Our data-centre customers need ready-made 100 Gb/s links between switches and servers, within a rack or to the next one.
Please design a 100G QSFP28 active optical cable: two identical plugs fixed for good to one fibre cable.

1. Volume is 50,000 cables a year. This is a middle-priced product: cost matters, but not at the expense of failed links.
2. Each plug carries four lanes each way at 25.78 Gb/s, over up to 20 m.
3. Plugs fit standard cages (SFF-8661). The inserted body measures 18.35 x 8.5 mm, ±0.1, over its outermost faces, with nothing larger within 52.4 mm of the tip. The stop face is 4.2 mm behind the tip, in a recess at least 10.6 wide and 1.2 deep. The cage's two side flaps catch shoulders 29.6 mm behind the stop face.
4. The host connector takes a card edge 16.4 x 1.0 mm with 38 pads at 0.8 mm pitch. Its front is 2.5 mm ahead of the stop face, and its near face is 5.2 mm from the heat face.
5. Supply is 3.3 V, at most 3.5 W a plug. The host presses a heat sink on the heat face, which is flat within 0.075 mm and may reach 70 °C.
6. Outside the cage, a plug stays within 21 mm width and 14 mm height. It is at most 140 mm long overall and 55 g without cable.
7. Technicians swap it live from the aisle, without tools, by a straight pull of at most 30 N. The release resets itself.
8. Use our stock cable: 3.0 mm, eight OM3 fibres, aramid yarn, minimum bend radius 30 mm. Its attachment must hold 90 N. The plug must survive a 125 N snag, where the cage's flaps give way.
9. Radio noise must stay inside the plug and cage.
10. The maker assembles small electronics and optics. One set of tools must serve both ends, and there is capacity for only one powered optical alignment per plug.

## Design

**What the port fixes**

The cage sets the outside of the inserted body, and the connector sets the card's height. Three cases govern the rest: 125 N on the cable, 30 N on the release, and 3.5 W with the heat face at 70 °C. I measure lengths from the plug's tip and heights from its heat face.

The card occupies heights 5.2 to 6.2 mm. With a 0.9 mm floor, 4.3 mm remains on the heat side. With a 0.8 mm roof, only 1.5 mm remains on the label side. That difference decides the layout.

**Optics on one side, heat out of the other**

The direct heat path would put the chips on the label side and press the board's back towards the heat face. But the lens block and its cover stand 3.3 mm off the board, and 1.5 mm is available. So the optics hang towards the heat face, and the heat leaves through the board's back.

An 11 x 16 x 0.8 mm thermal pad, squeezed to 0.6 mm, carries it to a pedestal in the cover. At 6 W/mK its resistance is 0.0006 / (6 x 0.000176) = 0.57 K/W, or about 2 K at 3.5 W if the heat spreads evenly. Over the same area, 1 mm of bare laminate at 0.3 W/mK would add 0.001 / (0.3 x 0.000176) = 19 K/W, or 66 K. The board therefore needs copper-filled vias under the dies, which aren't in the model yet. From the cover, heat crosses the screwed seam into the base and the host's sink. This detour is the price of the layout, so the pedestal runs 33 mm along the cover to spread heat towards the screws.

**Turning light in four millimetres**

Laser and photodiode arrays work square to the board, while the fibres leave along it. Fibres standing on the arrays would have to bend through a right angle within 4.3 mm, far too tight.

One clear PPSU block does the turn. Lenslets 0.3 mm above the arrays make the light parallel. Curved faces, at 45° where the beam's centre strikes, reflect it and focus it 0.8 mm away at the fibre ends. At a refractive index of 1.64 the critical angle is asin(1/1.64) = 37.6°, so the faces need no mirror coating.

Separate transmit and receive blocks would need two alignments. One block covers both arrays and also carries two sets of four vees at 0.25 mm pitch. It is aligned once on the lit lasers; the vees then place the fibres. A polycarbonate cover presses the glass down and closes the pocket over the reflecting faces.

**Two castings that meet on the cable's axis**

A one-piece tube would need a core some 60 mm long. One degree of draft would take 60 x tan 1° = 1.0 mm from each side, and the latch pockets would need moving cores. I split the housing at height 4.5 mm, on the cable's axis. Side grooves, cable saddles and flange pockets then all open to the seam.

Both halves are hot-chamber zinc castings, plated with copper and nickel. Zinc fills the thin walls and conducts heat and current. Its weight is acceptable within 55 g.

Four M1.6 x 5 screws enter from the heat face, their heads 0.2 mm below it. They engage 3.3 mm of thread, about two diameters. The cover's bosses stop 0.1 mm short of their seats, so the screws close the seam itself. The front bosses also locate the board by notches in its edges. A conductive bead, 0.6 mm high in a 0.45 mm channel, is squeezed by 25% along the walls and rear.

**Letting go of the cage only by the tab**

A tug on the cable must go into solid shoulders, while a pull on the tab must lift the flaps off them. A bail lever needs room to swing beside the boot and the neighbouring cables. A straight slider does not.

The slider is one 0.5 mm stainless stamping with an arm in each side. Each arm dips under the flap and rises in a 23° wedge. After 1.9 mm of travel the wedge's outer face at the shoulder stands 9.12 mm from the centre line. The shoulder's chamfer starts at 8.83 mm, so the flap can ride over it. The arm's tip turns in behind the casting's wall and cannot snag.

Lugs end the stroke both ways. At 30 N the flat end of each, between its corner radii, bears on 0.7 x 0.5 mm of zinc: 15 / 0.35 = 43 MPa.

A single central return spring does not fit: only 1.2 mm lies between the cable pocket and the slider's seat, and the spring is 1.6 mm across. Two springs, coiled from stainless wire, sit 5 mm either side instead. Each has a rate of about 70,000 x 0.22⁴ / (8 x 1.38³ x 11) = 0.71 N/mm and is compressed 1.7 mm at rest and 3.6 mm when pulled. Together they give 2.4 N and 5.1 N.

A TPU tab is moulded round the slider's cheeks and through four 2 mm holes. Its shear there is 30 / 12.6 = 2.4 MPa. The grip lies beyond the boot, where fingers can reach it.

**A tug on the cable**

Yarn and jacket are crimped on a turned brass body, whose hexagon flange sits in both castings. The flange bears on about 12 mm² behind it: 125 / 12 = 10 MPa. Its flats stop the cable twisting the fibres. The fibres run from the lens to the crimp in a shallow bow, so the flange's small play does not pull on their glue.

At the shoulders, the wedge's notch leaves two lands 1.1 mm high on each side, with 0.52 mm exposed outside the arm. If the flaps bear on all four, 125 / (4 x 1.1 x 0.52) = 55 MPa; on only two it is 109 MPa. Die-cast zinc yields at some 200 MPa.

A moulded TPE boot, trapped by its own flange, tapers from 6.8 to 4.5 mm to spread the bend.

**Tools and bought parts**

At 100,000 plugs a year, casting, moulding and progressive stamping repay their tools, and identical plugs share them. The crimp body is turned from hexagon bar and its ring is cut from tube. Thermal pad and label are die-cut. Screws, chips, arrays and the gasket material are bought.

**Building round one alignment**

The board is soldered, and its dies are glued and wire-bonded. The lens block is aligned on the lit lasers and glued. Latch, boot and ring are threaded on the cable before its jacket is stripped; the crimp body then goes over the coated fibres and is crimped. The fibres are then glued under their cover.

Pad, board and cable end go into the upturned cover. The latch slides up the cable, its arms swing into their grooves, and the springs are squeezed and pushed in behind its tangs. The base traps everything, and four screws close it. Link test, gauging and label follow.

**Check against the brief**

1. Volume: suited to these processes. Cost: not costed; parts, tools and alignment time must be priced before release.
2. Link: OM3 fibre is rated for 70 m at this lane rate (100GBASE-SR4). Error rate and the lens's moulding accuracy are to be tested.
3. Cage fit: met in the nominal outermost sizes, 18.35 x 8.5 mm, with nothing larger within 59 mm of the tip, the stop at 4.2 mm in a recess 15 mm wide and 1.4 mm deep, and the shoulders 29.6 mm behind it. Draft takes the sides in to 18.22 mm at the seam. Plated castings are to be gauged.
4. Card: met nominally, at 16.4 x 1.0 mm, 2.5 mm ahead of the stop and 5.2 mm from the heat face. The 38 pads are still to be drawn: the board layout must set them at 0.8 mm pitch, staggered so that ground mates first in a live swap.
5. Power: chips and lasers take 1.7 + 1.6 + 0.08 = 3.38 W, leaving 0.12 W for a control chip, which the model still lacks and which must be chosen to fit; to be measured. Flatness: to be gauged. Temperature is the tightest point: I estimate the lasers at 84 °C on a 70 °C case, against 85 °C for such arrays. One degree on an estimate doesn't show that they stay cool enough: the rise through vias, pad, cover and seam must be worked out with the board layout, and if it leaves no margin, the path must be improved or arrays rated hotter be chosen. To be tested first.
6. Envelope: met, at 18.6 mm wide, 12.2 mm high, and 124 mm long or 125.9 mm with the tab pulled. Mass: met by estimate, at 45 g.
7. Release: to be tested. I expect 15 to 26 N for friction between 0.3 and 0.45, but the force climbs steeply above that, so worn or dirty flaps could exceed 30 N. Before release the slider's wedges, still bare in the model that follows, must therefore get a dry-lubricant coating that keeps the pull within 30 N on worn and dirty flaps; its wear has to be tested. The rest of each arm stays bare, because the cage's grounding fingers press on it. The springs keep 2.4 N at the end of the return; resetting against friction is to be tested. Drawing the freed plug off the contacts and from under the heat sink must stay within 30 N too, and is to be measured in a cage.
8. Cable: the metal path from crimp body to shoulders carries 125 N by the sums above. The crimp, at 90 N and in a 125 N snag, and the boot's control of the 30 mm radius are to be tested.
9. Radio noise: to be tested.
10. Tools: met, with one set for both ends. Alignment: one powered step per plug, on the lasers; whether the photodiodes, glued beforehand, then lie closely enough under their lenslets is to be tested.

design.py (build123d, millimetres) builds the pieces and their assembly, and ends with product, the parts list, where each made piece names the folder of its shop programs. Its other words: bodies: what moves as one, the first standing still; joins: how the copies of a body hold; joints: a tree, each at 0 in the pose drawn; stops: copies that meet at the end of a range; springs: their two ends; cables: drawn only; order: each copy with the way it comes from, and how far; show: about six seconds of the product at work; stands: false if it is held, hung or bolted down; mounted: what a wall, door or bench holds; set: formed after fitting; yearly: how many are made in a year; spec: the ratings, loads, sizes and flows of such a product; tools: tool points with their payload.

FILE: design.py
"""100G QSFP28 active optical cable: two like plugs on 20 m of fibre cable.

A plug lies label up. y runs from its tip toward the cable, and z = 0 is its heat face.
"""
from math import copysign, cos, radians, sin, sqrt, tan

from build123d import *


# Faces that mate with the QSFP cage and connector (SFF-8661)
WIDTH, HEIGHT = 18.35, 8.5
STOP_Y, RECESS_W, RECESS_H = 4.2, 15, 1.4
SHOULDER_Y = STOP_Y + 29.6
CARD_Y, CARD_W, CARD_T, CARD_Z = STOP_Y - 2.5, 16.4, 1, 5.2
BLOCK_LOW, BLOCK_HIGH = -2.1, HEIGHT + 1.6

# Housing, outside
BODY_L, BLOCK_END, BLOCK_W, RAMP = 60, 70, 15.1, 1.3
WAIST_Y, WAIST_W = 61.7, 13.4  # under the slider's bridge the rear block is narrower
WALL_Y, NOSE_H, EDGE_R, NOSE_R = 8, 2.5, 0.4, 0.8
TONGUE_Y, TONGUE_W, TONGUE_T = 2.2, 13.7, 0.65
PIP_X, PIP_Y, PIP_D, PIP_H = 6.1, 2.9, 2, 0.4
RELIEF_Y, RELIEF_DEEP, RELIEF_H = (18.5, 48.5), 0.8, 1
LABEL, LABEL_Y, LABEL_R, LABEL_RECESS = (15, 28, 0.1), 32, 0.5, 0.15
SEAM_Z = 4.5  # the halves meet on the cable's axis
BASE_PARTING, COVER_PARTING = 1.5, HEIGHT - EDGE_R
DRAFT, ROOM_DRAFT, PIN_DRAFT, BOSS_DRAFT = 1, 2, 3, 1.5

# Housing, inside
FLOOR_Z, CEILING_Z, WALL, CORNER_R, ROOT_R = 0.9, 7.7, 0.9, 0.6, 0.35
MOUTH_W, ROOM_W, LEDGE_W = CARD_W + 0.4, 13.1, 11.5
LEDGE_Y, ROOM_END = (16.5, 54), 60
CARD_GAP, LIP_GAP, LEDGE_PLAY = 0.3, 0.15, 0.1
SCREWS = [(side * x, y) for x, y in ((6.4, 14), (4, 56)) for side in (-1, 1)]
SCREW_D, SCREW_L, HEAD_D, HEAD_H = 1.6, 5, 3.2, 1.3
CLEAR_D, COUNTERBORE_D, TAP_DRILL, TAP_DEPTH, DRILL_DEPTH = 2, 3.8, 1.25, 3.85, 4.4
BOSS_D, BOSS_Z, SEAT_D, TIE_L, TIE_W = 3.4, 3.2, 5.2, 2.2, 3
SEAT_Z, SOCKET_Z, PILOT_PLAY = BOSS_Z - 0.1, 4, 0.08  # the bosses end clear of their seats, so that the screws close the seam
FIBRE_WAY, SADDLE_PLAY, CRUSH_R, CRUSH = 3, 0.2, 0.3, 0.03
BEAD_W, BEAD_H, BEAD_R, CHANNEL_W, CHANNEL_DEEP = 0.4, 0.6, 1.8, 0.65, 0.45  # the seam's gasket, and its channel in the base
BEAD_X, BEAD_Y = (ROOM_W + CHANNEL_W) / 2 - LIP_GAP, ROOM_END + 1.1

# Latch
TRAVEL, SHEET, BEND_R, BLANK_R, K_FACTOR = 1.9, 0.5, 0.5, 0.25, 0.38
EDGE_PLAY, FACE_PLAY, END_PLAY = 0.15, 0.15, 0.3
SHOULDER_BREAK = 0.35  # a flap that the wedge has lifted rides over this chamfer
ARM_Z, ARM_H, TIP_H = HEIGHT / 2, 3.8, 1.6  # the wedge lies in a notch of the shoulder
INNER_X, OUTER_X, WEDGE_X = 8.05, 8.8, (WIDTH - SHEET) / 2  # the strip's middle plane where it dips, in the body's side and on the wedge
JOGGLE, CREST_L = 23, 0.9
JOGGLE_RUN, WEDGE_RUN = ((x - INNER_X) / tan(radians(JOGGLE)) for x in (OUTER_X, WEDGE_X))
TIP_Y, TIP_END = 26, SHOULDER_Y - 2 * WEDGE_RUN - CREST_L  # the tip runs behind the castings' wall
HEAD_Y, DIP_END, FLUSH_END = SHOULDER_Y + 0.7, 43, 58
ARM_PATH = [(INNER_X, TIP_Y), (INNER_X, TIP_END), (WEDGE_X, TIP_END + WEDGE_RUN), (WEDGE_X, SHOULDER_Y - WEDGE_RUN), (INNER_X, SHOULDER_Y),
            (INNER_X, DIP_END), (OUTER_X, DIP_END + JOGGLE_RUN), (OUTER_X, FLUSH_END), (INNER_X, FLUSH_END + JOGGLE_RUN)]
LUG_Y, LUG_H, LUG_PLAY = (50.5, 53.5), 1.2, 0.04
BRIDGE_Y, BRIDGE_TOP = (62, 68.4), BLOCK_HIGH - 0.2
BRIDGE_UNDER = BRIDGE_TOP - SHEET
PLATE_LOW, TAIL_Y, TAIL_Z = -0.8, 71.3, (1.5, 5.5)
KEY_HOLES, KEY_D = [(65, 5.8), (66, 1.8)], 2
TANG_X, TANG_Y, TANG_W, TANG_H, TANG_GAP = 5, 62.9, 1.5, 1.4, 0.6
TANG_FLAT = radians(90) * (BEND_R + K_FACTOR * SHEET) + TANG_H - BEND_R
WINDOW_Y = (TANG_Y - 0.2, TANG_Y + TANG_FLAT + TANG_GAP)
SPRING_D, SPRING_WIRE, SPRING_COILS, SPRING_FREE, SPRING_L = 1.6, 0.22, 11, 7, 5.3
SPRING_Y, SPRING_Z = TANG_Y + BEND_R + SHEET, BRIDGE_UNDER - FACE_PLAY - SPRING_D / 2
SLOT_W, SLOT_Y, KEY_Z = SPRING_D + 0.25, (WINDOW_Y[0], SPRING_Y + SPRING_L), SPRING_Z - SPRING_D / 2 - 0.05

# Pull tab
TAB_W, TAB_ARM, TAB_T, TAB_END, TAB_R, TAB_EDGE_R = 18.6, 2.2, 2.8, 124, 3.5, 0.5
CHEEK_Y, CHEEK_TOP_END, CHEEK_ROOT, CHEEK_HEEL = BODY_L + 0.2, 69, 72.5, (67, 1)
CHEEK_R, CHEEK_ROOT_R = 0.8, 2
BOW_Y, BOW_RISE = (80, 95, 116), 2.8
GRIP_Y, GRIP_T = 107, 1.6
TAB_ORIGIN = KEY_HOLES[0][0]  # where it is keyed to the slider

# Cable entry
CABLE_D, BOOT_D, BOOT_TIP_D, BOOT_END = 3, 6.8, 4.5, 106.5
BOOT_NECK_D, BOOT_BORE, BOOT_FLANGE_T = 5.5, 4.3, 2.4
CRIMP_Y, FLANGE_AF, FLANGE_T, NECK_D, NECK_L, SPIGOT_L = 62.65, 5.5, 1.6, 4, 1.6, 4
STEM_D, STEM_L, CRIMP_BORE, THROAT_D, THROAT_L = 2.2, 3, 1.5, 2.5, 2.6
EDGE_BREAK, RING_AF, RING_L, JACKET_SQUEEZE = 0.1, 3.5, SPIGOT_L + STEM_L, 0.3
BOOT_START = SPIGOT_Y = CRIMP_Y + FLANGE_T + NECK_L
POCKET_DEEP, FLANGE_PLAY = 3.55, 0.09  # play at the seam, most of which the pockets' draft takes up

# Optical engine
BOARD_W, BOARD_END, NOTCH_W = ROOM_W - 0.5, 53.5, BOSS_D + 0.05
DIE_X, DIE_Y, DIE = 1.75, 27.5, (3, 2.4, 0.25)
DIE_FRONT, DIE_REAR, DIE_SIDE = DIE_Y - DIE[1] / 2, DIE_Y + DIE[1] / 2, DIE_X + DIE[0] / 2
CAP_Y = DIE_Y - 6.3  # the row of coupling capacitors
LIP_Y = [(LEDGE_Y[0] + 0.5, CAP_Y - 2), (CAP_Y + 1.2, LEDGE_Y[1] - 1)]  # the base's lips leave it and its vias free
ARRAY_X, ARRAY_GAP, ARRAY = 1, 0.15, (1, 0.6, 0.2)
ARRAY_Y = DIE_REAR + ARRAY_GAP + ARRAY[1] / 2
FIBRE_D, COAT_D, FIBRE_PITCH, SLACK_Y, SLACK_BOW = 0.125, 0.25, 0.25, 49, 1
FIBRE_X = [side * (ARRAY_X + (k - 1.5) * FIBRE_PITCH) for side in (-1, 1) for k in range(4)]  # places 1 to 4 and 9 to 12 of a ribbon
WIRE_D, WIRE_LOOP, BOND_INSET, LAND_GAP = 0.025, 0.08, 0.08, 0.45  # bond wires; pads lie just inside a die's edge, lands outside it
LANE_PITCH, PAIR_PITCH, BUS_X = 0.8, 0.3, (2.4, 2.9)
LANE_X = [DIE_X + (1.5 - k) * LANE_PITCH for k in range(4)]
GROUND_X = [x - LANE_PITCH / 2 for x in LANE_X[:-1]]
INDEX, LENSLET_R, LENSLET_FOCUS, MIRROR_FOCUS = 1.64, 0.12, 0.3, 0.8  # refractive index at 850 nm
FIBRE_Y, BEAM_Z, VEE_L, SHELF_L = ARRAY_Y + MIRROR_FOCUS, 1.8, 2.5, 2.25
HOLLOW_Y, LENS_W, LENS_H, LENS_WALL = (DIE_FRONT - 1.1, DIE_REAR + 1.6), 10.6, 2.3, 1
LENS_Y = (HOLLOW_Y[0] - LENS_WALL, FIBRE_Y + VEE_L + SHELF_L)
MIRROR_Y, MIRROR_W, MIRROR_FLOOR = (ARRAY_Y - 0.8, ARRAY_Y + 0.25), 5, BEAM_Z - 0.25
LID_W, LID_T, LID_LAP, LID_Z, FIBRE_SLOT, GLUE = 5, 1, 0.6, BEAM_Z + FIBRE_D / 2, 3.2, 0.03
LID_ROOF = LENS_H + GLUE - LID_Z
PAD, PAD_Y, PAD_R, PAD_SQUEEZE = (11, 16, 0.8), DIE_Y + 1.5, 0.8, 0.2
PEDESTAL_Y = (12, 45)  # it spreads the pad's heat toward the screws, where the seam is tight

PLUG_X = 77.5
COIL_AT, COIL_RISE = (1, 305), 4
COIL_LAYERS = [(91, 63, 9), (60, 92, 11), (92, 60, 11), (63, 89, 8)]  # first radius, last radius, turns
LEAD_IN = [([-80, 160, 5], [0, 1, -0.02]), ([-82, 205, 3], [-0.08, 1, -0.03])]  # points and headings
LEAD_OUT = [([83, 239, 2], [-0.2, -1, 0.02]), ([76, 175, 4], [0, -1, 0.03])]


def plan(width, y0, y1, radius=0, x=0):
    """A rectangle from y0 to y1, centred on x."""
    with BuildSketch() as sketch:
        with Locations((x, (y0 + y1) / 2)):
            Rectangle(width, y1 - y0)
        if radius:
            fillet(sketch.vertices(), radius)
    return sketch.sketch


def patch(size, y, radius, margin=0):
    """The outline of a flat piece of that size, centred on y, with a margin round it."""
    return plan(size[0] + 2 * margin, y - size[1] / 2 - margin, y + size[1] / 2 + margin, radius + margin)


def disc(d, x, y):
    with BuildSketch() as sketch:
        with Locations((x, y)):
            Circle(d / 2)
    return sketch.sketch


def drafted(outline, z0, z1, angle=DRAFT, radius=0):
    """The outline at level z0, narrowing toward z1, where its edges may be rounded."""
    solid = Solid.extrude_taper(outline.face(), (0, 0, abs(z1 - z0)), angle)
    if radius:
        solid = solid.fillet(radius, solid.edges().group_by(Axis.Z)[-1])
    return Pos(0, 0, z0) * (solid if z1 > z0 else solid.mirror(Plane.XY))


def strip(plane, points, radius=BEND_R + SHEET / 2, width=SHEET):
    """The section of a bent strip whose middle runs through the points."""
    with BuildSketch(plane) as section:
        with BuildLine():
            FilletPolyline(*points, radius=radius)
        trace(line_width=width)
    return section.sketch


def bead_line(width, side=1, overrun=0):
    """The gasket's way in the seam: along one wall, and across the rear to the fibres' passage."""
    points = [(BEAD_X, LEDGE_Y[0] + 0.7 - overrun), (BEAD_X, BEAD_Y), (FIBRE_WAY / 2 + SADDLE_PLAY - overrun, BEAD_Y)]
    return strip(Plane.XY, [(side * x, y) for x, y in points], BEAD_R, width)


def seam_cuts(way):
    """What both halves lose at the seam: the slider's grooves, the cable's saddles and pockets. way: 1 cover, -1 base."""
    groove_z, notch_z = (ARM_Z + way * (h / 2 + EDGE_PLAY) for h in (ARM_H, TIP_H))
    deep, shallow = (x - SHEET / 2 - FACE_PLAY for x in (INNER_X, OUTER_X))
    edge, pocket_end = WIDTH / 2 - SHOULDER_BREAK, DIP_END + JOGGLE_RUN + TRAVEL + END_PLAY
    with BuildSketch() as groove:
        Polygon((edge, SHOULDER_Y), (edge + 1, SHOULDER_Y - 1 / tan(radians(JOGGLE))), (edge + 1, BODY_L + 1), (deep, BODY_L + 1),
                (deep, FLUSH_END + JOGGLE_RUN - END_PLAY), (shallow, FLUSH_END - END_PLAY), (shallow, pocket_end), (deep, pocket_end - JOGGLE_RUN),
                (deep, SHOULDER_Y), align=None)
    with BuildSketch() as notch:  # open to the side for the wedge, walled in for the tip
        add(plan(4, TIP_END - FACE_PLAY, SHOULDER_Y + 1, x=deep + 2))
        add(plan(SHEET + 2 * FACE_PLAY, TIP_Y - END_PLAY, TIP_END, x=INNER_X))
    with BuildPart() as cuts:
        add(drafted(groove.sketch, SEAM_Z, groove_z))
        add(drafted(notch.sketch, SEAM_Z, notch_z))
        mirror(about=Plane.YZ)
        for d, y0, y1 in ((FIBRE_WAY, ROOM_END - 1, CRIMP_Y + 0.5), (NECK_D, CRIMP_Y + 0.5, BOOT_START + 0.5), (BOOT_NECK_D, BOOT_START + 0.5, BLOCK_END + 1)):
            with Locations((0, (y0 + y1) / 2, SEAM_Z)):
                Cylinder((d + SADDLE_PLAY) / 2, y1 - y0, rotation=(90, 0, 0))
        # A crush rib in the saddle grips the crimp body's neck and grounds it
        with Locations((0, SPIGOT_Y - NECK_L / 2, SEAM_Z + way * (NECK_D / 2 - CRUSH + CRUSH_R))):
            Cylinder(CRUSH_R, NECK_L + 1, rotation=(90, 0, 0), mode=Mode.SUBTRACT)
        for width, y, length in ((FLANGE_AF + SADDLE_PLAY, CRIMP_Y, FLANGE_T), (BOOT_D, BOOT_START, BOOT_FLANGE_T)):
            add(drafted(plan(width, y - FLANGE_PLAY, y + length + FLANGE_PLAY), SEAM_Z, SEAM_Z + way * POCKET_DEEP, DRAFT, ROOT_R))
            if way < 0:  # cores out the base's rear block
                add(drafted(plan(width - ROOT_R, y, y + length), SEAM_Z - POCKET_DEEP + 1, BLOCK_LOW + 1.2, PIN_DRAFT, ROOT_R))
    return cuts.part


def make_base():
    with BuildSketch() as inside:
        add(plan(MOUTH_W, WALL_Y + WALL, LEDGE_Y[0]))
        add(plan(LEDGE_W, LEDGE_Y[0], ROOM_END))
        fillet(inside.vertices().filter_by(lambda v: abs(v.X) > LEDGE_W / 2 + 0.1 or v.Y > LEDGE_Y[1]), CORNER_R)
    with BuildPart() as base:
        add(drafted(plan(WIDTH, 0, BODY_L), BASE_PARTING, 0))
        fillet(base.edges().filter_by(Axis.Y).group_by(Axis.Z)[0], EDGE_R)
        add(drafted(plan(WIDTH, 0, BODY_L), BASE_PARTING, NOSE_H))
        add(drafted(plan(WIDTH, WALL_Y, BODY_L), BASE_PARTING, SEAM_Z))
        # Rear block, with a ramp toward the cage
        for block in (plan(BLOCK_W, BODY_L - 0.5, WAIST_Y), plan(WAIST_W, WAIST_Y - 0.5, BLOCK_END)):
            add(drafted(block, BASE_PARTING, SEAM_Z))
            add(drafted(block, BASE_PARTING, BLOCK_LOW))
        chamfer(base.edges().group_by(Axis.Z)[0].sort_by(Axis.Y)[0], RAMP)
        # Recess for the cage's stop tab, reliefs along the heat face, pips on the nose
        add(drafted(plan(RECESS_W, -1, STOP_Y, NOSE_R), 0, RECESS_H), mode=Mode.SUBTRACT)
        for side in (-1, 1):
            add(drafted(plan(4, *RELIEF_Y, x=side * (WIDTH / 2 - RELIEF_DEEP + 2)), 0, RELIEF_H, PIN_DRAFT), mode=Mode.SUBTRACT)
            add(drafted(disc(PIP_D, side * PIP_X, PIP_Y), NOSE_H, NOSE_H + PIP_H, 30))
        # Room for the board, and the screws' seats; sockets in the front two take the cover's bosses as dowels
        hollow = drafted(inside.sketch, SEAM_Z, FLOOR_Z, ROOM_DRAFT, ROOT_R)
        add(hollow, mode=Mode.SUBTRACT)
        for x, y in SCREWS:
            add(drafted(disc(SEAT_D, x, y), FLOOR_Z, SOCKET_Z if y < LEDGE_Y[0] else SEAT_Z, PIN_DRAFT) & hollow)
            add(drafted(disc(COUNTERBORE_D, x, y), 0, BASE_PARTING, PIN_DRAFT), mode=Mode.SUBTRACT)
            add(drafted(disc(CLEAR_D, x, y), BASE_PARTING, SEAT_Z, -PIN_DRAFT), mode=Mode.SUBTRACT)
        for x, y in SCREWS[:2]:
            add(drafted(disc(BOSS_D + 2 * PILOT_PLAY, x, y), CEILING_Z, SEAT_Z, BOSS_DRAFT), mode=Mode.SUBTRACT)
        # Lips carry the board, with the gasket's channel at their foot; keys enter the cover's slots and shut the springs in
        lip = (ROOM_W - LEDGE_W) / 2 - LIP_GAP
        for side in (-1, 1):
            for span in LIP_Y:
                add(drafted(plan(lip, *span, x=side * (LEDGE_W + lip) / 2), SEAM_Z, CARD_Z, BOSS_DRAFT))
            add(drafted(bead_line(CHANNEL_W, side, 0.2), SEAM_Z, SEAM_Z - CHANNEL_DEEP, PIN_DRAFT), mode=Mode.SUBTRACT)
            add(drafted(plan(SLOT_W - 2 * PILOT_PLAY, SLOT_Y[0] + END_PLAY, SLOT_Y[1] - END_PLAY, x=side * TANG_X), KEY_Z, SEAM_Z, -BOSS_DRAFT))
        # The front wall shields under the card
        add(drafted(plan(MOUTH_W - 4 * LIP_GAP, WALL_Y + LIP_GAP, WALL_Y + WALL), SEAM_Z, CARD_Z - CARD_GAP, PIN_DRAFT))
        add(seam_cuts(-1), mode=Mode.SUBTRACT)
    return base.part


def make_cover(tapped=True):
    card_back, seat = CARD_Z + CARD_T, BRIDGE_UNDER - FACE_PLAY
    with BuildSketch() as top:
        add(plan(WIDTH, WALL_Y, BODY_L))
        add(plan(TONGUE_W, TONGUE_Y, WALL_Y))
        fillet(top.vertices().filter_by(lambda v: v.Y <= WALL_Y and abs(v.X) < WIDTH / 2 - 1), NOSE_R)
    with BuildPart() as cover:
        add(drafted(top.sketch, COVER_PARTING, HEIGHT))
        fillet(cover.edges().filter_by(Axis.Y).group_by(Axis.Z)[-1].group_by(SortBy.LENGTH)[-1], EDGE_R - 0.05)
        add(drafted(top.sketch, COVER_PARTING, HEIGHT - TONGUE_T))
        add(drafted(plan(WIDTH, WALL_Y, BODY_L), COVER_PARTING, SEAM_Z))
        # Rear block: a ramp with two notches, then the seat of the slider's bridge
        for block, level in ((plan(BLOCK_W, BODY_L - 0.3, WAIST_Y), BLOCK_HIGH), (plan(WAIST_W, WAIST_Y - 0.5, BLOCK_END), seat)):
            add(drafted(block, COVER_PARTING, SEAM_Z))
            add(drafted(block, COVER_PARTING, level))
        chamfer(cover.edges().group_by(Axis.Z)[-1].sort_by(Axis.Y)[0], RAMP)
        for side in (-1, 1):
            add(drafted(plan(TANG_W, BODY_L - 1, SPRING_Y, x=side * TANG_X), HEIGHT, BLOCK_HIGH, -PIN_DRAFT), mode=Mode.SUBTRACT)
        add(drafted(patch(LABEL, LABEL_Y, LABEL_R, 0.2), HEIGHT, HEIGHT - LABEL_RECESS, 10), mode=Mode.SUBTRACT)
        # Room for the board: ledges keep it in, and a pedestal presses it onto the base's lips through the thermal pad
        add(drafted(plan(MOUTH_W, WALL_Y - 1, WALL_Y + 2), SEAM_Z, card_back + CARD_GAP, ROOM_DRAFT), mode=Mode.SUBTRACT)
        add(drafted(plan(MOUTH_W, WALL_Y, SCREWS[0][1] + 0.5), SEAM_Z, card_back + LEDGE_PLAY, ROOM_DRAFT), mode=Mode.SUBTRACT)
        add(drafted(plan(ROOM_W, WALL_Y + WALL, LEDGE_Y[1], CORNER_R), SEAM_Z, card_back + LEDGE_PLAY, ROOM_DRAFT), mode=Mode.SUBTRACT)
        add(drafted(plan(LEDGE_W, WALL_Y + WALL, ROOM_END, CORNER_R), SEAM_Z, CEILING_Z, ROOM_DRAFT, ROOT_R), mode=Mode.SUBTRACT)
        add(drafted(plan(ROOM_W, *PEDESTAL_Y), CEILING_Z, card_back + PAD[2] - PAD_SQUEEZE, 5))
        # Bosses, tied to the side walls, reach into the base and locate the board
        for x, y in SCREWS:
            add(drafted(disc(BOSS_D, x, y), CEILING_Z, BOSS_Z, BOSS_DRAFT))
            add(drafted(plan(TIE_L, y - TIE_W / 2, y + TIE_W / 2, x=x + copysign(TIE_L / 2, x)), CEILING_Z, SEAM_Z, BOSS_DRAFT))
        add(seam_cuts(1), mode=Mode.SUBTRACT)
        # Pockets that end the lugs' travel, and slots through which the springs go in behind the tangs
        for side in (-1, 1):
            x = side * (OUTER_X - SHEET / 2 - FACE_PLAY + 2)
            add(drafted(plan(4, LUG_Y[0] - LUG_PLAY, LUG_Y[1] + TRAVEL + LUG_PLAY, x=x), SEAM_Z, ARM_Z + ARM_H / 2 + LUG_H + END_PLAY), mode=Mode.SUBTRACT)
            for level in (SEAM_Z, seat):
                add(drafted(plan(SLOT_W, *SLOT_Y, 0.25, side * TANG_X), COVER_PARTING, level, -BOSS_DRAFT), mode=Mode.SUBTRACT)
        if tapped:  # M1.6
            with Locations(*[Location((x, y, BOSS_Z), (180, 0, 0)) for x, y in SCREWS]):
                Hole(SCREW_D / 2, TAP_DEPTH)
                Hole(TAP_DRILL / 2, DRILL_DEPTH)
    return cover.part


def make_gasket():
    with BuildPart() as gasket:  # as dispensed, before the cover squeezes it
        extrude(bead_line(BEAD_W), BEAD_H / 2, both=True)
    return gasket.part

def slider_side():
    """The outline (y, z) of one side of the slider, from the bridge round the arm's tip and the tail back to the bridge."""
    high, low = ARM_Z + ARM_H / 2, ARM_Z - ARM_H / 2
    return [(BRIDGE_Y[0], BRIDGE_TOP), (BRIDGE_Y[0], high), (LUG_Y[1], high), (LUG_Y[1], high + LUG_H), (LUG_Y[0], high + LUG_H), (LUG_Y[0], high),
            (HEAD_Y, high), (HEAD_Y, ARM_Z + TIP_H / 2), (TIP_Y, ARM_Z + TIP_H / 2), (TIP_Y, ARM_Z - TIP_H / 2), (HEAD_Y, ARM_Z - TIP_H / 2), (HEAD_Y, low),
            (BRIDGE_Y[0], low), (BRIDGE_Y[0], PLATE_LOW), (TAIL_Y, PLATE_LOW), (TAIL_Y, TAIL_Z[0]), (BRIDGE_Y[1], TAIL_Z[1]), (BRIDGE_Y[1], BRIDGE_TOP)]


def make_slider():
    middle, bend_z = BRIDGE_TOP - SHEET / 2, BRIDGE_UNDER - BEND_R
    with BuildPart() as slider:
        # One arm: it lies in the body's side, dips under the cage's flap, rises in a wedge and turns in again at its tip
        extrude(strip(Plane.XY.offset(PLATE_LOW), [*ARM_PATH, (INNER_X, TAIL_Y)]), bend_z - PLATE_LOW, dir=(0, 0, 1))
        with BuildSketch(Plane.YZ) as side:
            Polygon(*slider_side(), align=None)
            fillet(side.vertices().filter_by(lambda v: v.Y < bend_z), BLANK_R)
            with Locations(*KEY_HOLES):
                Circle(KEY_D / 2, mode=Mode.SUBTRACT)
        extrude(amount=WIDTH, both=True, mode=Mode.INTERSECT)
        # Half the bridge, with a tang bent down out of a window
        extrude(strip(Plane.XZ.offset(-BRIDGE_Y[0]), [(0, middle), (INNER_X, middle), (INNER_X, bend_z - 1)]), BRIDGE_Y[1] - BRIDGE_Y[0], dir=(0, 1, 0))
        window = plan(TANG_W + 2 * TANG_GAP, *WINDOW_Y, BLANK_R, TANG_X)
        extrude(Pos(0, 0, BRIDGE_UNDER) * window, SHEET, mode=Mode.SUBTRACT)
        tang = [(WINDOW_Y[0], middle), (SPRING_Y - SHEET / 2, middle), (SPRING_Y - SHEET / 2, BRIDGE_UNDER - TANG_H)]
        extrude(strip(Plane.YZ.offset(TANG_X - TANG_W / 2), tang), TANG_W, dir=(1, 0, 0))
        mirror(about=Plane.YZ)
    return slider.part


def bow(above, y0, y1):
    """The line (y, z) along the pull tab, `above` its underside."""
    z = BLOCK_LOW + above
    with BuildLine() as line:
        Line((y0, z), (BOW_Y[0], z))
        Spline((BOW_Y[0], z), (BOW_Y[1], z + BOW_RISE), tangents=((1, 0), (1, 0)))
        Spline((BOW_Y[1], z + BOW_RISE), (BOW_Y[2], z), tangents=((1, 0), (1, 0)))
        Line((BOW_Y[2], z), (y1, z))
    return line.line


def tab_window():
    """The room round the boot and between the cheeks. Under the bridge, plastic lies on both sides of the strip and rivets it through the key holes."""
    strip_inside = 2 * INNER_X - SHEET
    with BuildPart() as window:
        add(drafted(plan(TAB_W - 2 * TAB_ARM, CHEEK_Y, GRIP_Y, 1), BLOCK_LOW - 1, BRIDGE_UNDER, 0.6))
        extrude(Pos(0, 0, BLOCK_LOW - 1) * plan(strip_inside, CHEEK_Y - 0.5, BRIDGE_Y[0]), BRIDGE_UNDER - BLOCK_LOW + 1)
    return window.part


def make_pull_tab(hollow=True):
    """hollow: with the room that the slider takes in it."""
    end, arm_top, inner = TAB_END + 1, BLOCK_LOW + TAB_T, TAB_W - 2 * TAB_ARM
    with BuildPart() as dish:
        with BuildSketch(Plane.YZ):
            with BuildLine():
                add(bow(GRIP_T, CHEEK_ROOT, end))
                Polyline((end, BLOCK_LOW + GRIP_T), (end, HEIGHT), (CHEEK_ROOT, HEIGHT), (CHEEK_ROOT, BLOCK_LOW + GRIP_T))
            make_face()
        extrude(amount=TAB_W, both=True)
        add(drafted(plan(inner - 0.4, GRIP_Y - 5, TAB_END - TAB_ARM, TAB_R - 1.5), HEIGHT, BLOCK_LOW), mode=Mode.INTERSECT)
    with BuildPart() as tab:
        with BuildSketch(Plane.YZ) as side:
            with BuildLine():
                add(bow(0, CHEEK_HEEL[0], end))
                add(bow(TAB_T, CHEEK_ROOT, end))
                Line((end, BLOCK_LOW), (end, arm_top))
                Polyline((CHEEK_ROOT, arm_top), (CHEEK_TOP_END, BLOCK_HIGH), (CHEEK_Y + 0.3, BLOCK_HIGH),
                         (CHEEK_Y, BLOCK_LOW + CHEEK_HEEL[1]), (CHEEK_HEEL[0], BLOCK_LOW))
            make_face()
            fillet(side.vertices().filter_by(lambda v: v.X == CHEEK_ROOT), CHEEK_ROOT_R)
            fillet(side.vertices().group_by(Axis.Y)[-1], CHEEK_R)
        extrude(amount=TAB_W, both=True)
        add(drafted(plan(TAB_W, 0, TAB_END, TAB_R), BLOCK_LOW, BLOCK_HIGH + 1), mode=Mode.INTERSECT)
        top = tab.faces().filter_by(lambda f: f.normal_at().Z > 0.1 and f.center().Y > CHEEK_TOP_END)
        fillet(top.edges().filter_by(lambda e: abs(e.center().X) > 1 or e.center().Y > TAB_END - 1), TAB_EDGE_R)
        # The window, the room over the bridge, and the finger's dish
        add(tab_window(), mode=Mode.SUBTRACT)
        extrude(Pos(0, 0, BRIDGE_UNDER) * plan(2 * INNER_X - SHEET, 0, CHEEK_ROOT), 1, mode=Mode.SUBTRACT)
        add(dish.part, mode=Mode.SUBTRACT)
        if hollow:
            add(make_slider(), mode=Mode.SUBTRACT)
    return tab.part.translate((0, -TAB_ORIGIN, 0), transform=True)


def make_spring():
    with BuildPart() as spring:
        with BuildSketch():
            Circle(SPRING_D / 2)
            Circle(SPRING_D / 2 - SPRING_WIRE, mode=Mode.SUBTRACT)
        extrude(amount=SPRING_L)
    return spring.part


def turned(points):
    """A round piece along y, from its half section (radius, y)."""
    with BuildPart() as piece:
        with BuildSketch():
            Polygon(*points, align=None)
        revolve(axis=Axis.Y)
    return piece.part


def make_boot():
    neck, body = BOOT_START + BOOT_FLANGE_T, BLOCK_END + FLANGE_PLAY
    return turned([(BOOT_BORE / 2, BOOT_START), (BOOT_D / 2, BOOT_START), (BOOT_D / 2, neck), (BOOT_NECK_D / 2, neck), (BOOT_NECK_D / 2, body),
                   (BOOT_D / 2, body), (BOOT_TIP_D / 2, BOOT_END), (CABLE_D / 2, BOOT_END)])


def make_crimp_body():
    neck, bore, throat, stem = FLANGE_T + NECK_L, CRIMP_BORE / 2, THROAT_D / 2, STEM_D / 2
    tip = neck + SPIGOT_L + STEM_L
    with BuildPart() as body:  # the yarn is crimped on the spigot, and the jacket on the stem
        add(turned([(throat, EDGE_BREAK), (throat + EDGE_BREAK, 0), (FLANGE_AF, 0), (FLANGE_AF, FLANGE_T), (NECK_D / 2, FLANGE_T), (NECK_D / 2, neck),
                    (CABLE_D / 2, neck), (CABLE_D / 2, neck + SPIGOT_L), (stem, neck + SPIGOT_L), (stem, tip - EDGE_BREAK), (stem - EDGE_BREAK, tip),
                    (bore + EDGE_BREAK, tip), (bore, tip - EDGE_BREAK), (bore, THROAT_L + 0.3), (throat, THROAT_L)]))
        with BuildSketch(Plane.XZ):  # the pockets hold two flats, so that the cable cannot twist the fibres
            RegularPolygon(FLANGE_AF / 2, 6, major_radius=False, rotation=30)
        extrude(amount=-tip, mode=Mode.INTERSECT)
    return body.part


def make_crimp_ring():
    steps = [(0, 0), (SPIGOT_L, 0), (SPIGOT_L + 0.5, JACKET_SQUEEZE), (RING_L, JACKET_SQUEEZE)]
    with BuildPart() as ring:  # as crimped: on the yarn over the spigot, then tighter on the jacket over the stem
        for z, squeeze in steps:
            with BuildSketch(Plane.XY.offset(z)):
                RegularPolygon((RING_AF - squeeze) / 2, 6, major_radius=False)
        loft(ruled=True)
        with BuildSketch(Plane.XZ):
            Polygon((0, 0), *[((CABLE_D - squeeze) / 2, z) for z, squeeze in steps], (0, RING_L), align=None)
        revolve(axis=Axis.Z, mode=Mode.SUBTRACT)
    return ring.part


def make_board():
    x, y = SCREWS[1]
    with BuildPart() as board:
        with BuildSketch() as outline:
            add(plan(CARD_W, CARD_Y, y))
            add(plan(BOARD_W, y, BOARD_END))
            with Locations((x + 2, y), (-x - 2, y)):
                SlotCenterToCenter(4, NOTCH_W, mode=Mode.SUBTRACT)
            chamfer(outline.vertices().filter_by(lambda v: round(2 * abs(v.X), 1) in (CARD_W, BOARD_W)), 0.3)
        extrude(amount=CARD_T)
    return board.part


def lenslet():
    """A hyperboloid, vertex down, that makes the light of a point in its focus parallel."""
    bend = LENSLET_FOCUS * (INDEX - 1)
    curve = [(r, r * r / (bend + sqrt(bend ** 2 + (INDEX ** 2 - 1) * r * r))) for r in (LENSLET_R * k / 6 for k in range(7))]
    with BuildPart() as cap:
        with BuildSketch(Plane.XZ):
            with BuildLine():
                Spline(*curve)
                Polyline(curve[-1], (0, curve[-1][1]), curve[0])
            make_face()
        revolve(axis=Axis.Z)
    return cap.part


def mirror_dome():
    """A paraboloid round a fibre's end. By total reflection its flank turns a parallel beam along the board and into that focus."""
    top = BEAM_Z + MIRROR_FOCUS / 2
    foot = sqrt(2 * MIRROR_FOCUS * (top - MIRROR_FLOOR))
    with BuildPart() as dome:
        with BuildSketch(Plane.XZ):
            with BuildLine():
                Bezier((0, top), (foot / 2, top), (foot, MIRROR_FLOOR))
                Polyline((foot, MIRROR_FLOOR), (0, MIRROR_FLOOR), (0, top))
            make_face()
        revolve(axis=Axis.Z)
    return dome.part.rotate(Axis.Z, 90)


def make_lens_block():
    cap, vertex, vee = lenslet(), ARRAY[2] + LENSLET_FOCUS, FIBRE_D / sqrt(2)
    with BuildPart() as lens:
        add(drafted(plan(LENS_W, *LENS_Y, 1), 0, LENS_H, ROOM_DRAFT))
        # A hollow shuts in the chips, the arrays and their wires
        hollow = plan(LENS_W - 2 * LENS_WALL, *HOLLOW_Y, 0.4)
        add(drafted(hollow, 0, vertex + cap.vertices().sort_by(Axis.Z)[-1].Z, 5, 0.3), mode=Mode.SUBTRACT)
        with Locations(*[(x, ARRAY_Y, vertex) for x in FIBRE_X]):
            add(cap)
        # A pocket lays the mirrors' flanks bare; its rear wall keeps the fibres' glue off them
        add(drafted(plan(MIRROR_W, *MIRROR_Y), LENS_H, MIRROR_FLOOR, ROOM_DRAFT), mode=Mode.SUBTRACT)
        with Locations(*[(x, FIBRE_Y) for x in FIBRE_X]):
            add(mirror_dome())
        # Seat of the fibre cover, a shelf on which the fibres' coating is glued, and a vee for each stripped end, which butts on the square wall
        for width, y, level in ((LID_W + 0.3, FIBRE_Y, LID_Z - GLUE), (FIBRE_SLOT, FIBRE_Y, BEAM_Z), (FIBRE_SLOT, FIBRE_Y + VEE_L, BEAM_Z - COAT_D / 2)):
            extrude(Pos(0, 0, level) * plan(width, y, LENS_Y[1]), LENS_H, mode=Mode.SUBTRACT)
        with BuildSketch(Plane.XZ.offset(-FIBRE_Y - VEE_L)):
            with Locations(*[(x, BEAM_Z) for x in FIBRE_X]):
                Polygon((-vee, 0), (0, -vee), (vee, 0), align=None)
        extrude(amount=VEE_L, mode=Mode.SUBTRACT)
    return lens.part


def make_fibre_cover():
    length = VEE_L + SHELF_L
    with BuildPart() as lid:
        # A roof that also shuts the mirrors' pocket, and a foot that presses the glass into the vees and steps up over the coating
        add(drafted(plan(MIRROR_W + 2 * LID_LAP, MIRROR_Y[0] - LID_LAP - FIBRE_Y, length, 0.4), LID_ROOF + LID_T, LID_ROOF, ROOM_DRAFT))
        add(drafted(plan(LID_W, 0.1, length - 0.1, 0.2), LID_ROOF, 0, ROOM_DRAFT))
        extrude(plan(FIBRE_SLOT, VEE_L, length), (COAT_D - FIBRE_D) / 2, mode=Mode.SUBTRACT)
    return lid.part


def make_thermal_pad():
    with BuildPart() as pad:
        extrude(patch(PAD, 0, PAD_R), PAD[2])
    return pad.part


def make_label():
    with BuildPart() as label:
        extrude(patch(LABEL, 0, LABEL_R), LABEL[2])
    return label.part


def make_chip():
    with BuildPart() as chip:  # a bare die, face up, with its pads along its edges
        Box(*DIE, align=(Align.CENTER, Align.CENTER, Align.MIN))
    return chip.part


def make_array():
    with BuildPart() as array:
        Box(*ARRAY, align=(Align.CENTER, Align.CENTER, Align.MIN))
    return array.part


def make_screw():
    with BuildPart() as screw:  # ISO 7045 M1.6 x 5
        Cylinder(HEAD_D / 2, HEAD_H, align=(Align.CENTER, Align.CENTER, Align.MIN))
        fillet(screw.edges().sort_by(Axis.Z)[-1], 0.7)
        with Locations((0, 0, HEAD_H)):
            for angle in (0, 90):
                Box(1.7, 0.4, 1.6, rotation=(0, 0, angle), mode=Mode.SUBTRACT)
        Cylinder(SCREW_D / 2, SCREW_L, align=(Align.CENTER, Align.CENTER, Align.MAX))
    return screw.part


PLUGS = [Pos(x, 0, -BLOCK_LOW) for x in (PLUG_X, -PLUG_X)]
ON_BOARD = Location((0, 0, CARD_Z), (0, 180, 0))  # the board's parts hang toward the heat face
ALONG_Y = Rot(-90, 0, 0)
DIES = ["Driver chip", "Receiver chip", "Laser array", "Photodiode array"]


def both(*places):
    """Each place, in the first plug and then in the second."""
    return [plug * place for plug in PLUGS for place in places or [Pos()]]


def at(n, x, y, z):
    """A point of plug n."""
    return list((PLUGS[n - 1] * Pos(x, y, z)).position)


def cable_run():
    """From the second plug, round the coil layer by layer, to the first."""
    turns = [(r0 + (r1 - r0) * k / (count - 1), CABLE_D / 2 + layer * COIL_RISE) for layer, (r0, r1, count) in enumerate(COIL_LAYERS) for k in range(count)]
    turns = [(COIL_LAYERS[0][0] + CABLE_D, CABLE_D / 2), *turns, (COIL_LAYERS[0][0] + CABLE_D, CABLE_D / 2)]
    run = [(at(2, 0, y, SEAM_Z), [0, 1, 0]) for y in (SPIGOT_Y + SPIGOT_L, BOOT_END + 2)]
    run += LEAD_IN
    for step in range(6 * len(turns) - 8):
        turn, part = divmod(step, 6)
        share = part / (3 if turn == len(turns) - 2 else 6)
        r, z = (a + (b - a) * share for a, b in zip(turns[turn], turns[turn + 1]))
        a = radians(180 - 60 * step)
        run.append(([COIL_AT[0] + r * cos(a), COIL_AT[1] + r * sin(a), z], [sin(a), -cos(a), 0]))
    run += LEAD_OUT + [(at(1, 0, y, SEAM_Z), [0, -1, 0]) for y in (BOOT_END + 2, SPIGOT_Y + SPIGOT_L)]
    return [["frame", point, way] for point, way in run]


def fibre_run(n, x):
    """One fibre, from its vee, in a bow of slack no tighter than R30, through the crimp body, where the eight lie in two rows."""
    column, row = divmod(sorted(FIBRE_X).index(x), 2)
    z, end_x, end_z = CARD_Z - BEAM_Z, (column - 1.5) * FIBRE_PITCH, SEAM_Z + (row - 0.5) * FIBRE_PITCH
    points = [(x, FIBRE_Y, z), (x, LENS_Y[1], z), ((x + end_x) / 2, SLACK_Y, z - SLACK_BOW), (end_x, SPIGOT_Y + SPIGOT_L, end_z), (end_x, SPIGOT_Y + RING_L, end_z)]
    return [["frame", at(n, *point), [0, 1, 0]] for point in points]


def bonds():
    """The gold wires of one chip, each from its pad (x, y) to where it ends (x, y, height over the board)."""
    lanes = [x + way * PAIR_PITCH / 2 for x in LANE_X for way in (-1, 1)]
    diodes = [x + way * FIBRE_PITCH / 4 for x in FIBRE_X[4:] for way in (-1, 1)]  # anode and cathode; the receiver filters each cathode's bias
    return [*[((x, DIE_FRONT + BOND_INSET), (x, DIE_FRONT - LAND_GAP, 0)) for x in lanes + GROUND_X],
            *[((DIE_SIDE - BOND_INSET, DIE_Y + k * PAIR_PITCH), (DIE_SIDE + LAND_GAP, DIE_Y + k * PAIR_PITCH, 0)) for k in (-1, 0, 1)],  # supply
            *[((x, DIE_REAR - BOND_INSET), (x, DIE_REAR + LAND_GAP, 0)) for x in BUS_X],
            *[((x, DIE_REAR - BOND_INSET), (x, DIE_REAR + ARRAY_GAP + BOND_INSET, ARRAY[2])) for x in diodes]]


def wire_run(n, side, pad, end):
    """One bond wire: up from the chip's pad, over its edge and down."""
    start, end = Vector(side * pad[0], pad[1], CARD_Z - DIE[2]), Vector(side * end[0], end[1], CARD_Z - end[2])
    along = Vector(end.X - start.X, end.Y - start.Y)
    crest, way = start + along / 2 - (0, 0, WIRE_LOOP), along.normalized()
    return [["frame", at(n, *point), [way.X, way.Y, rise]] for point, rise in ((start, -2), (crest, 0), (end, 2))]


def plug_joins(n):
    return [[f"{a}-{n}", f"{b}-{n}", how] for a, b, how in (
        ("Pull tab", "Slider", "overmould"),
        *[(die, "Board", "glue") for die in DIES],  # silver glue on grounded lands, which take their heat
        ("Lens block", "Board", "glue"),  # set on the lit lasers before the glue is cured, and sealed all round
        ("Fibre cover", "Lens block", "glue"),  # the same glue holds the glass in the vees and the coating on the shelf
        ("Crimp ring", "Crimp body", "crimp"),  # with the cable's yarn and jacket between them
        ("Thermal pad", "Cover", "glue"),  # it holds by its own tack and its squeeze
        ("Label", "Cover", "glue"))] + [[f"Gasket-{2 * n - k}", f"Base-{n}", "glue"] for k in range(2)]


def plug_order(n):
    """The plug is built up in its cover. Latch, boot, ring and crimp body are threaded on the cable before its fibres are stripped."""
    def put(names, way, travel=15):
        return {"put": [name if "-" in name else f"{name}-{n}" for name in names], "from": way, "travel": travel}

    def copies(name, count):
        return [f"{name}-{count * n - k}" for k in range(count)]

    up, down, back = [0, 0, 1], [0, 0, -1], [0, 1, 0]
    return [
        {"group": f"latch-{n}", "steps": [{"put": [f"Slider-{n}"]}, put(["Pull tab"], back)]},  # moulded in place
        {"group": f"cable end-{n}", "steps": [{"put": [f"Crimp body-{n}"]}, put(["Crimp ring"], back), put(["Boot"], back)]},
        {"group": f"engine-{n}", "steps": [{"put": [f"Board-{n}"]}, *[put([die], down) for die in DIES],  # then the wires are bonded
                                           put(["Lens block"], down), put(["Fibre cover"], down)]},
        {"group": f"heat side-{n}", "steps": [{"put": [f"Base-{n}"]}, put(copies("Gasket", 2), up)]},
        put(["Cover"], up), put(["Thermal pad"], down), put([f"@engine-{n}", f"@cable end-{n}"], down),
        # The latch is slid up the cable, and its arms swing into their grooves; each spring is squeezed and pushed down its slot, behind the tang
        {**put([f"@latch-{n}"], [0, 1, 1], 55), "turn": {"at": at(n, 0, BRIDGE_Y[0], BRIDGE_TOP), "axis": [1, 0, 0], "angle": 45}},
        put(copies("Spring", 2), down), put([f"@heat side-{n}"], down), put(copies("Screw", 4), down), put(["Label"], up)]

if __name__ == "__main__":
    base, cover, slider, pull_tab, spring = make_base(), make_cover(), make_slider(), make_pull_tab(), make_spring()
    board, lens_block, fibre_cover, chip, array = make_board(), make_lens_block(), make_fibre_cover(), make_chip(), make_array()
    boot, crimp_body, crimp_ring = make_boot(), make_crimp_body(), make_crimp_ring()
    thermal_pad, gasket, label, screw = make_thermal_pad(), make_gasket(), make_label(), make_screw()
    assembly = Compound(children=[
        *[place * base for place in both()],  # Base
        *[place * cover for place in both()],  # Cover
        *[place * screw for place in both(*[Location((x, y, BASE_PARTING), (180, 0, 0)) for x, y in SCREWS])],  # Screw
        *[place * slider for place in both()],  # Slider
        *[place * pull_tab for place in both(Pos(0, TAB_ORIGIN))],  # Pull tab
        *[place * spring for place in both(*[Pos(x, SPRING_Y, SPRING_Z) * ALONG_Y for x in (-TANG_X, TANG_X)])],  # Spring
        *[place * board for place in both(ON_BOARD * Pos(0, 0, -CARD_T))],  # Board
        *[place * chip for place in both(ON_BOARD * Pos(DIE_X, DIE_Y))],  # Driver chip
        *[place * chip for place in both(ON_BOARD * Pos(-DIE_X, DIE_Y))],  # Receiver chip
        *[place * array for place in both(ON_BOARD * Pos(ARRAY_X, ARRAY_Y))],  # Laser array
        *[place * array for place in both(ON_BOARD * Pos(-ARRAY_X, ARRAY_Y))],
        *[place * lens_block for place in both(ON_BOARD)],  # Lens block
        *[place * fibre_cover for place in both(ON_BOARD * Pos(0, FIBRE_Y, LID_Z))],  # Fibre cover
        *[place * thermal_pad for place in both(Pos(0, PAD_Y, CARD_Z + CARD_T))],  # Thermal pad
        *[place * gasket for place in both(*[Location((0, 0, SEAM_Z - CHANNEL_DEEP + BEAD_H / 2), (0, turn, 0)) for turn in (0, 180)])],  # Gasket
        *[place * crimp_body for place in both(Pos(0, CRIMP_Y, SEAM_Z))],  # Crimp body
        *[place * crimp_ring for place in both(Pos(0, SPIGOT_Y, SEAM_Z) * ALONG_Y)],  # Crimp ring
        *[place * boot for place in both(Pos(0, 0, SEAM_Z))],  # Boot
        *[place * label for place in both(Pos(0, LABEL_Y, HEIGHT - LABEL_RECESS))],  # Label
    ])

product = {
    "name": "100G QSFP28 active optical cable",
    "yearly": 50000,
    "pieces": {
        "Base": {"folder": "base", "material": "zinc", "finish": "#85868a nickel"},
        "Cover": {"folder": "cover", "material": "zinc", "finish": "#85868a nickel"},
        "Screw": {"bought": "ISO7045 M1.6x5"},  # with a locking patch
        "Slider": {"folder": "slider", "material": "stainless steel 304", "finish": "stainless steel"},
        "Pull tab": {"folder": "pull_tab", "material": "TPU", "finish": "#2a2a2b plastic"},
        "Spring": {"folder": "spring", "material": "stainless steel 304", "finish": "stainless steel"},
        "Board": {"folder": "board", "material": "FR4"},  # a low-loss laminate
        "Driver chip": {"bought": "quad 25G laser driver with clock recovery, die 3 x 2.4, 3.3 V 1.7 W", "material": "silicon", "finish": "dark grey plastic", "grams": 0.01},
        "Receiver chip": {"bought": "quad 25G amplifier with clock recovery, die 3 x 2.4, 3.3 V 1.6 W", "material": "silicon", "finish": "dark grey plastic", "grams": 0.01},
        "Laser array": {"bought": "1 x 4 VCSEL array 850 nm, pitch 0.25, 0.08 W", "material": "gallium arsenide", "finish": "gold", "grams": 0.001},
        "Photodiode array": {"bought": "1 x 4 PIN photodiode array, pitch 0.25", "material": "gallium arsenide", "finish": "gold", "grams": 0.001},
        "Lens block": {"folder": "lens_block", "material": "PPSU", "finish": "clear"},
        "Fibre cover": {"folder": "fibre_cover", "material": "PC", "finish": "clear"},
        "Thermal pad": {"folder": "thermal_pad", "material": "silicone", "finish": "grey rubber"},  # ceramic-filled, 6 W/mK
        "Gasket": {"bought": "form-in-place EMI gasket of conductive silicone, bead 0.4 x 0.6", "material": "silicone", "finish": "grey rubber", "grams": 0.03},
        "Crimp body": {"folder": "crimp_body", "material": "brass C360", "finish": "brass"},
        "Crimp ring": {"folder": "crimp_ring", "material": "brass C260", "finish": "brass", "set": True},
        "Boot": {"folder": "boot", "material": "TPE", "finish": "#2a2a2b plastic"},
        "Label": {"folder": "label", "material": "PET", "finish": "white plastic"},
    },
    "bodies": {"frame": [], **{f"latch {n}": [f"Slider-{n}", f"Pull tab-{n}"] for n in (1, 2)}},
    "joins": plug_joins(1) + plug_joins(2),
    "joints": [{"name": f"release {n}", "type": "slide", "on": "frame", "moves": f"latch {n}", "at": at(n, 0, LUG_Y[0], ARM_Z),
                "axis": [0, 1, 0], "range": [0, TRAVEL]} for n in (1, 2)],
    "stops": [{"joint": f"release {n}", "at": end, "between": [f"Slider-{n}", f"Cover-{n}"]} for n in (1, 2) for end in (0, TRAVEL)],
    "springs": [{"copy": f"Spring-{2 * n - 1 + k}", "from": [f"latch {n}", at(n, x, SPRING_Y, SPRING_Z)], "to": ["frame", at(n, x, SPRING_Y + SPRING_L, SPRING_Z)]}
                for n in (1, 2) for k, x in enumerate((-TANG_X, TANG_X))],
    "cables": [{"d": CABLE_D, "finish": "#2fb8ae plastic", "through": cable_run()},  # eight fibres in yarn
               *[{"d": FIBRE_D, "finish": "blue plastic", "through": fibre_run(n, x)} for n in (1, 2) for x in FIBRE_X],  # coated to 0.25 from the shelf on
               *[{"d": WIRE_D, "finish": "gold", "through": wire_run(n, side, *bond)} for n in (1, 2) for side in (-1, 1) for bond in bonds()]],
    "order": plug_order(1) + plug_order(2),
    "show": [{"move": {f"release {n}": to}, "seconds": 1.5} for n in (1, 2) for to in (TRAVEL, 0)],
    "stands": False, "mounted": ["Base-1", "Base-2"],  # in service each plug hangs in a host's cage
    "spec": {
        "mates": [["Base-1", "QSFP module"], ["Base-2", "QSFP module"]],
        "swap": {"pull": [0, 1, 0], "grip": "Pull tab-1", "release": "release 1", "tools": False},
        "volts": 3.3, "watts": 7,  # 3.5 W a plug at most
        "size": [None, TAB_END, BLOCK_HIGH - BLOCK_LOW], "grams": 90,  # both plugs, without the cable
        "loads": [{"on": "Pull tab-1", "newtons": 30, "way": [0, 1, 0], "at": at(1, 0, TAB_END - TAB_ARM, BLOCK_LOW + TAB_T / 2)},  # borne by the slider's lugs
                  {"on": "Crimp body-1", "newtons": 125, "way": [0, 1, 0]}],  # a tug on the cable, as much as the cage's flaps hold
    },
}
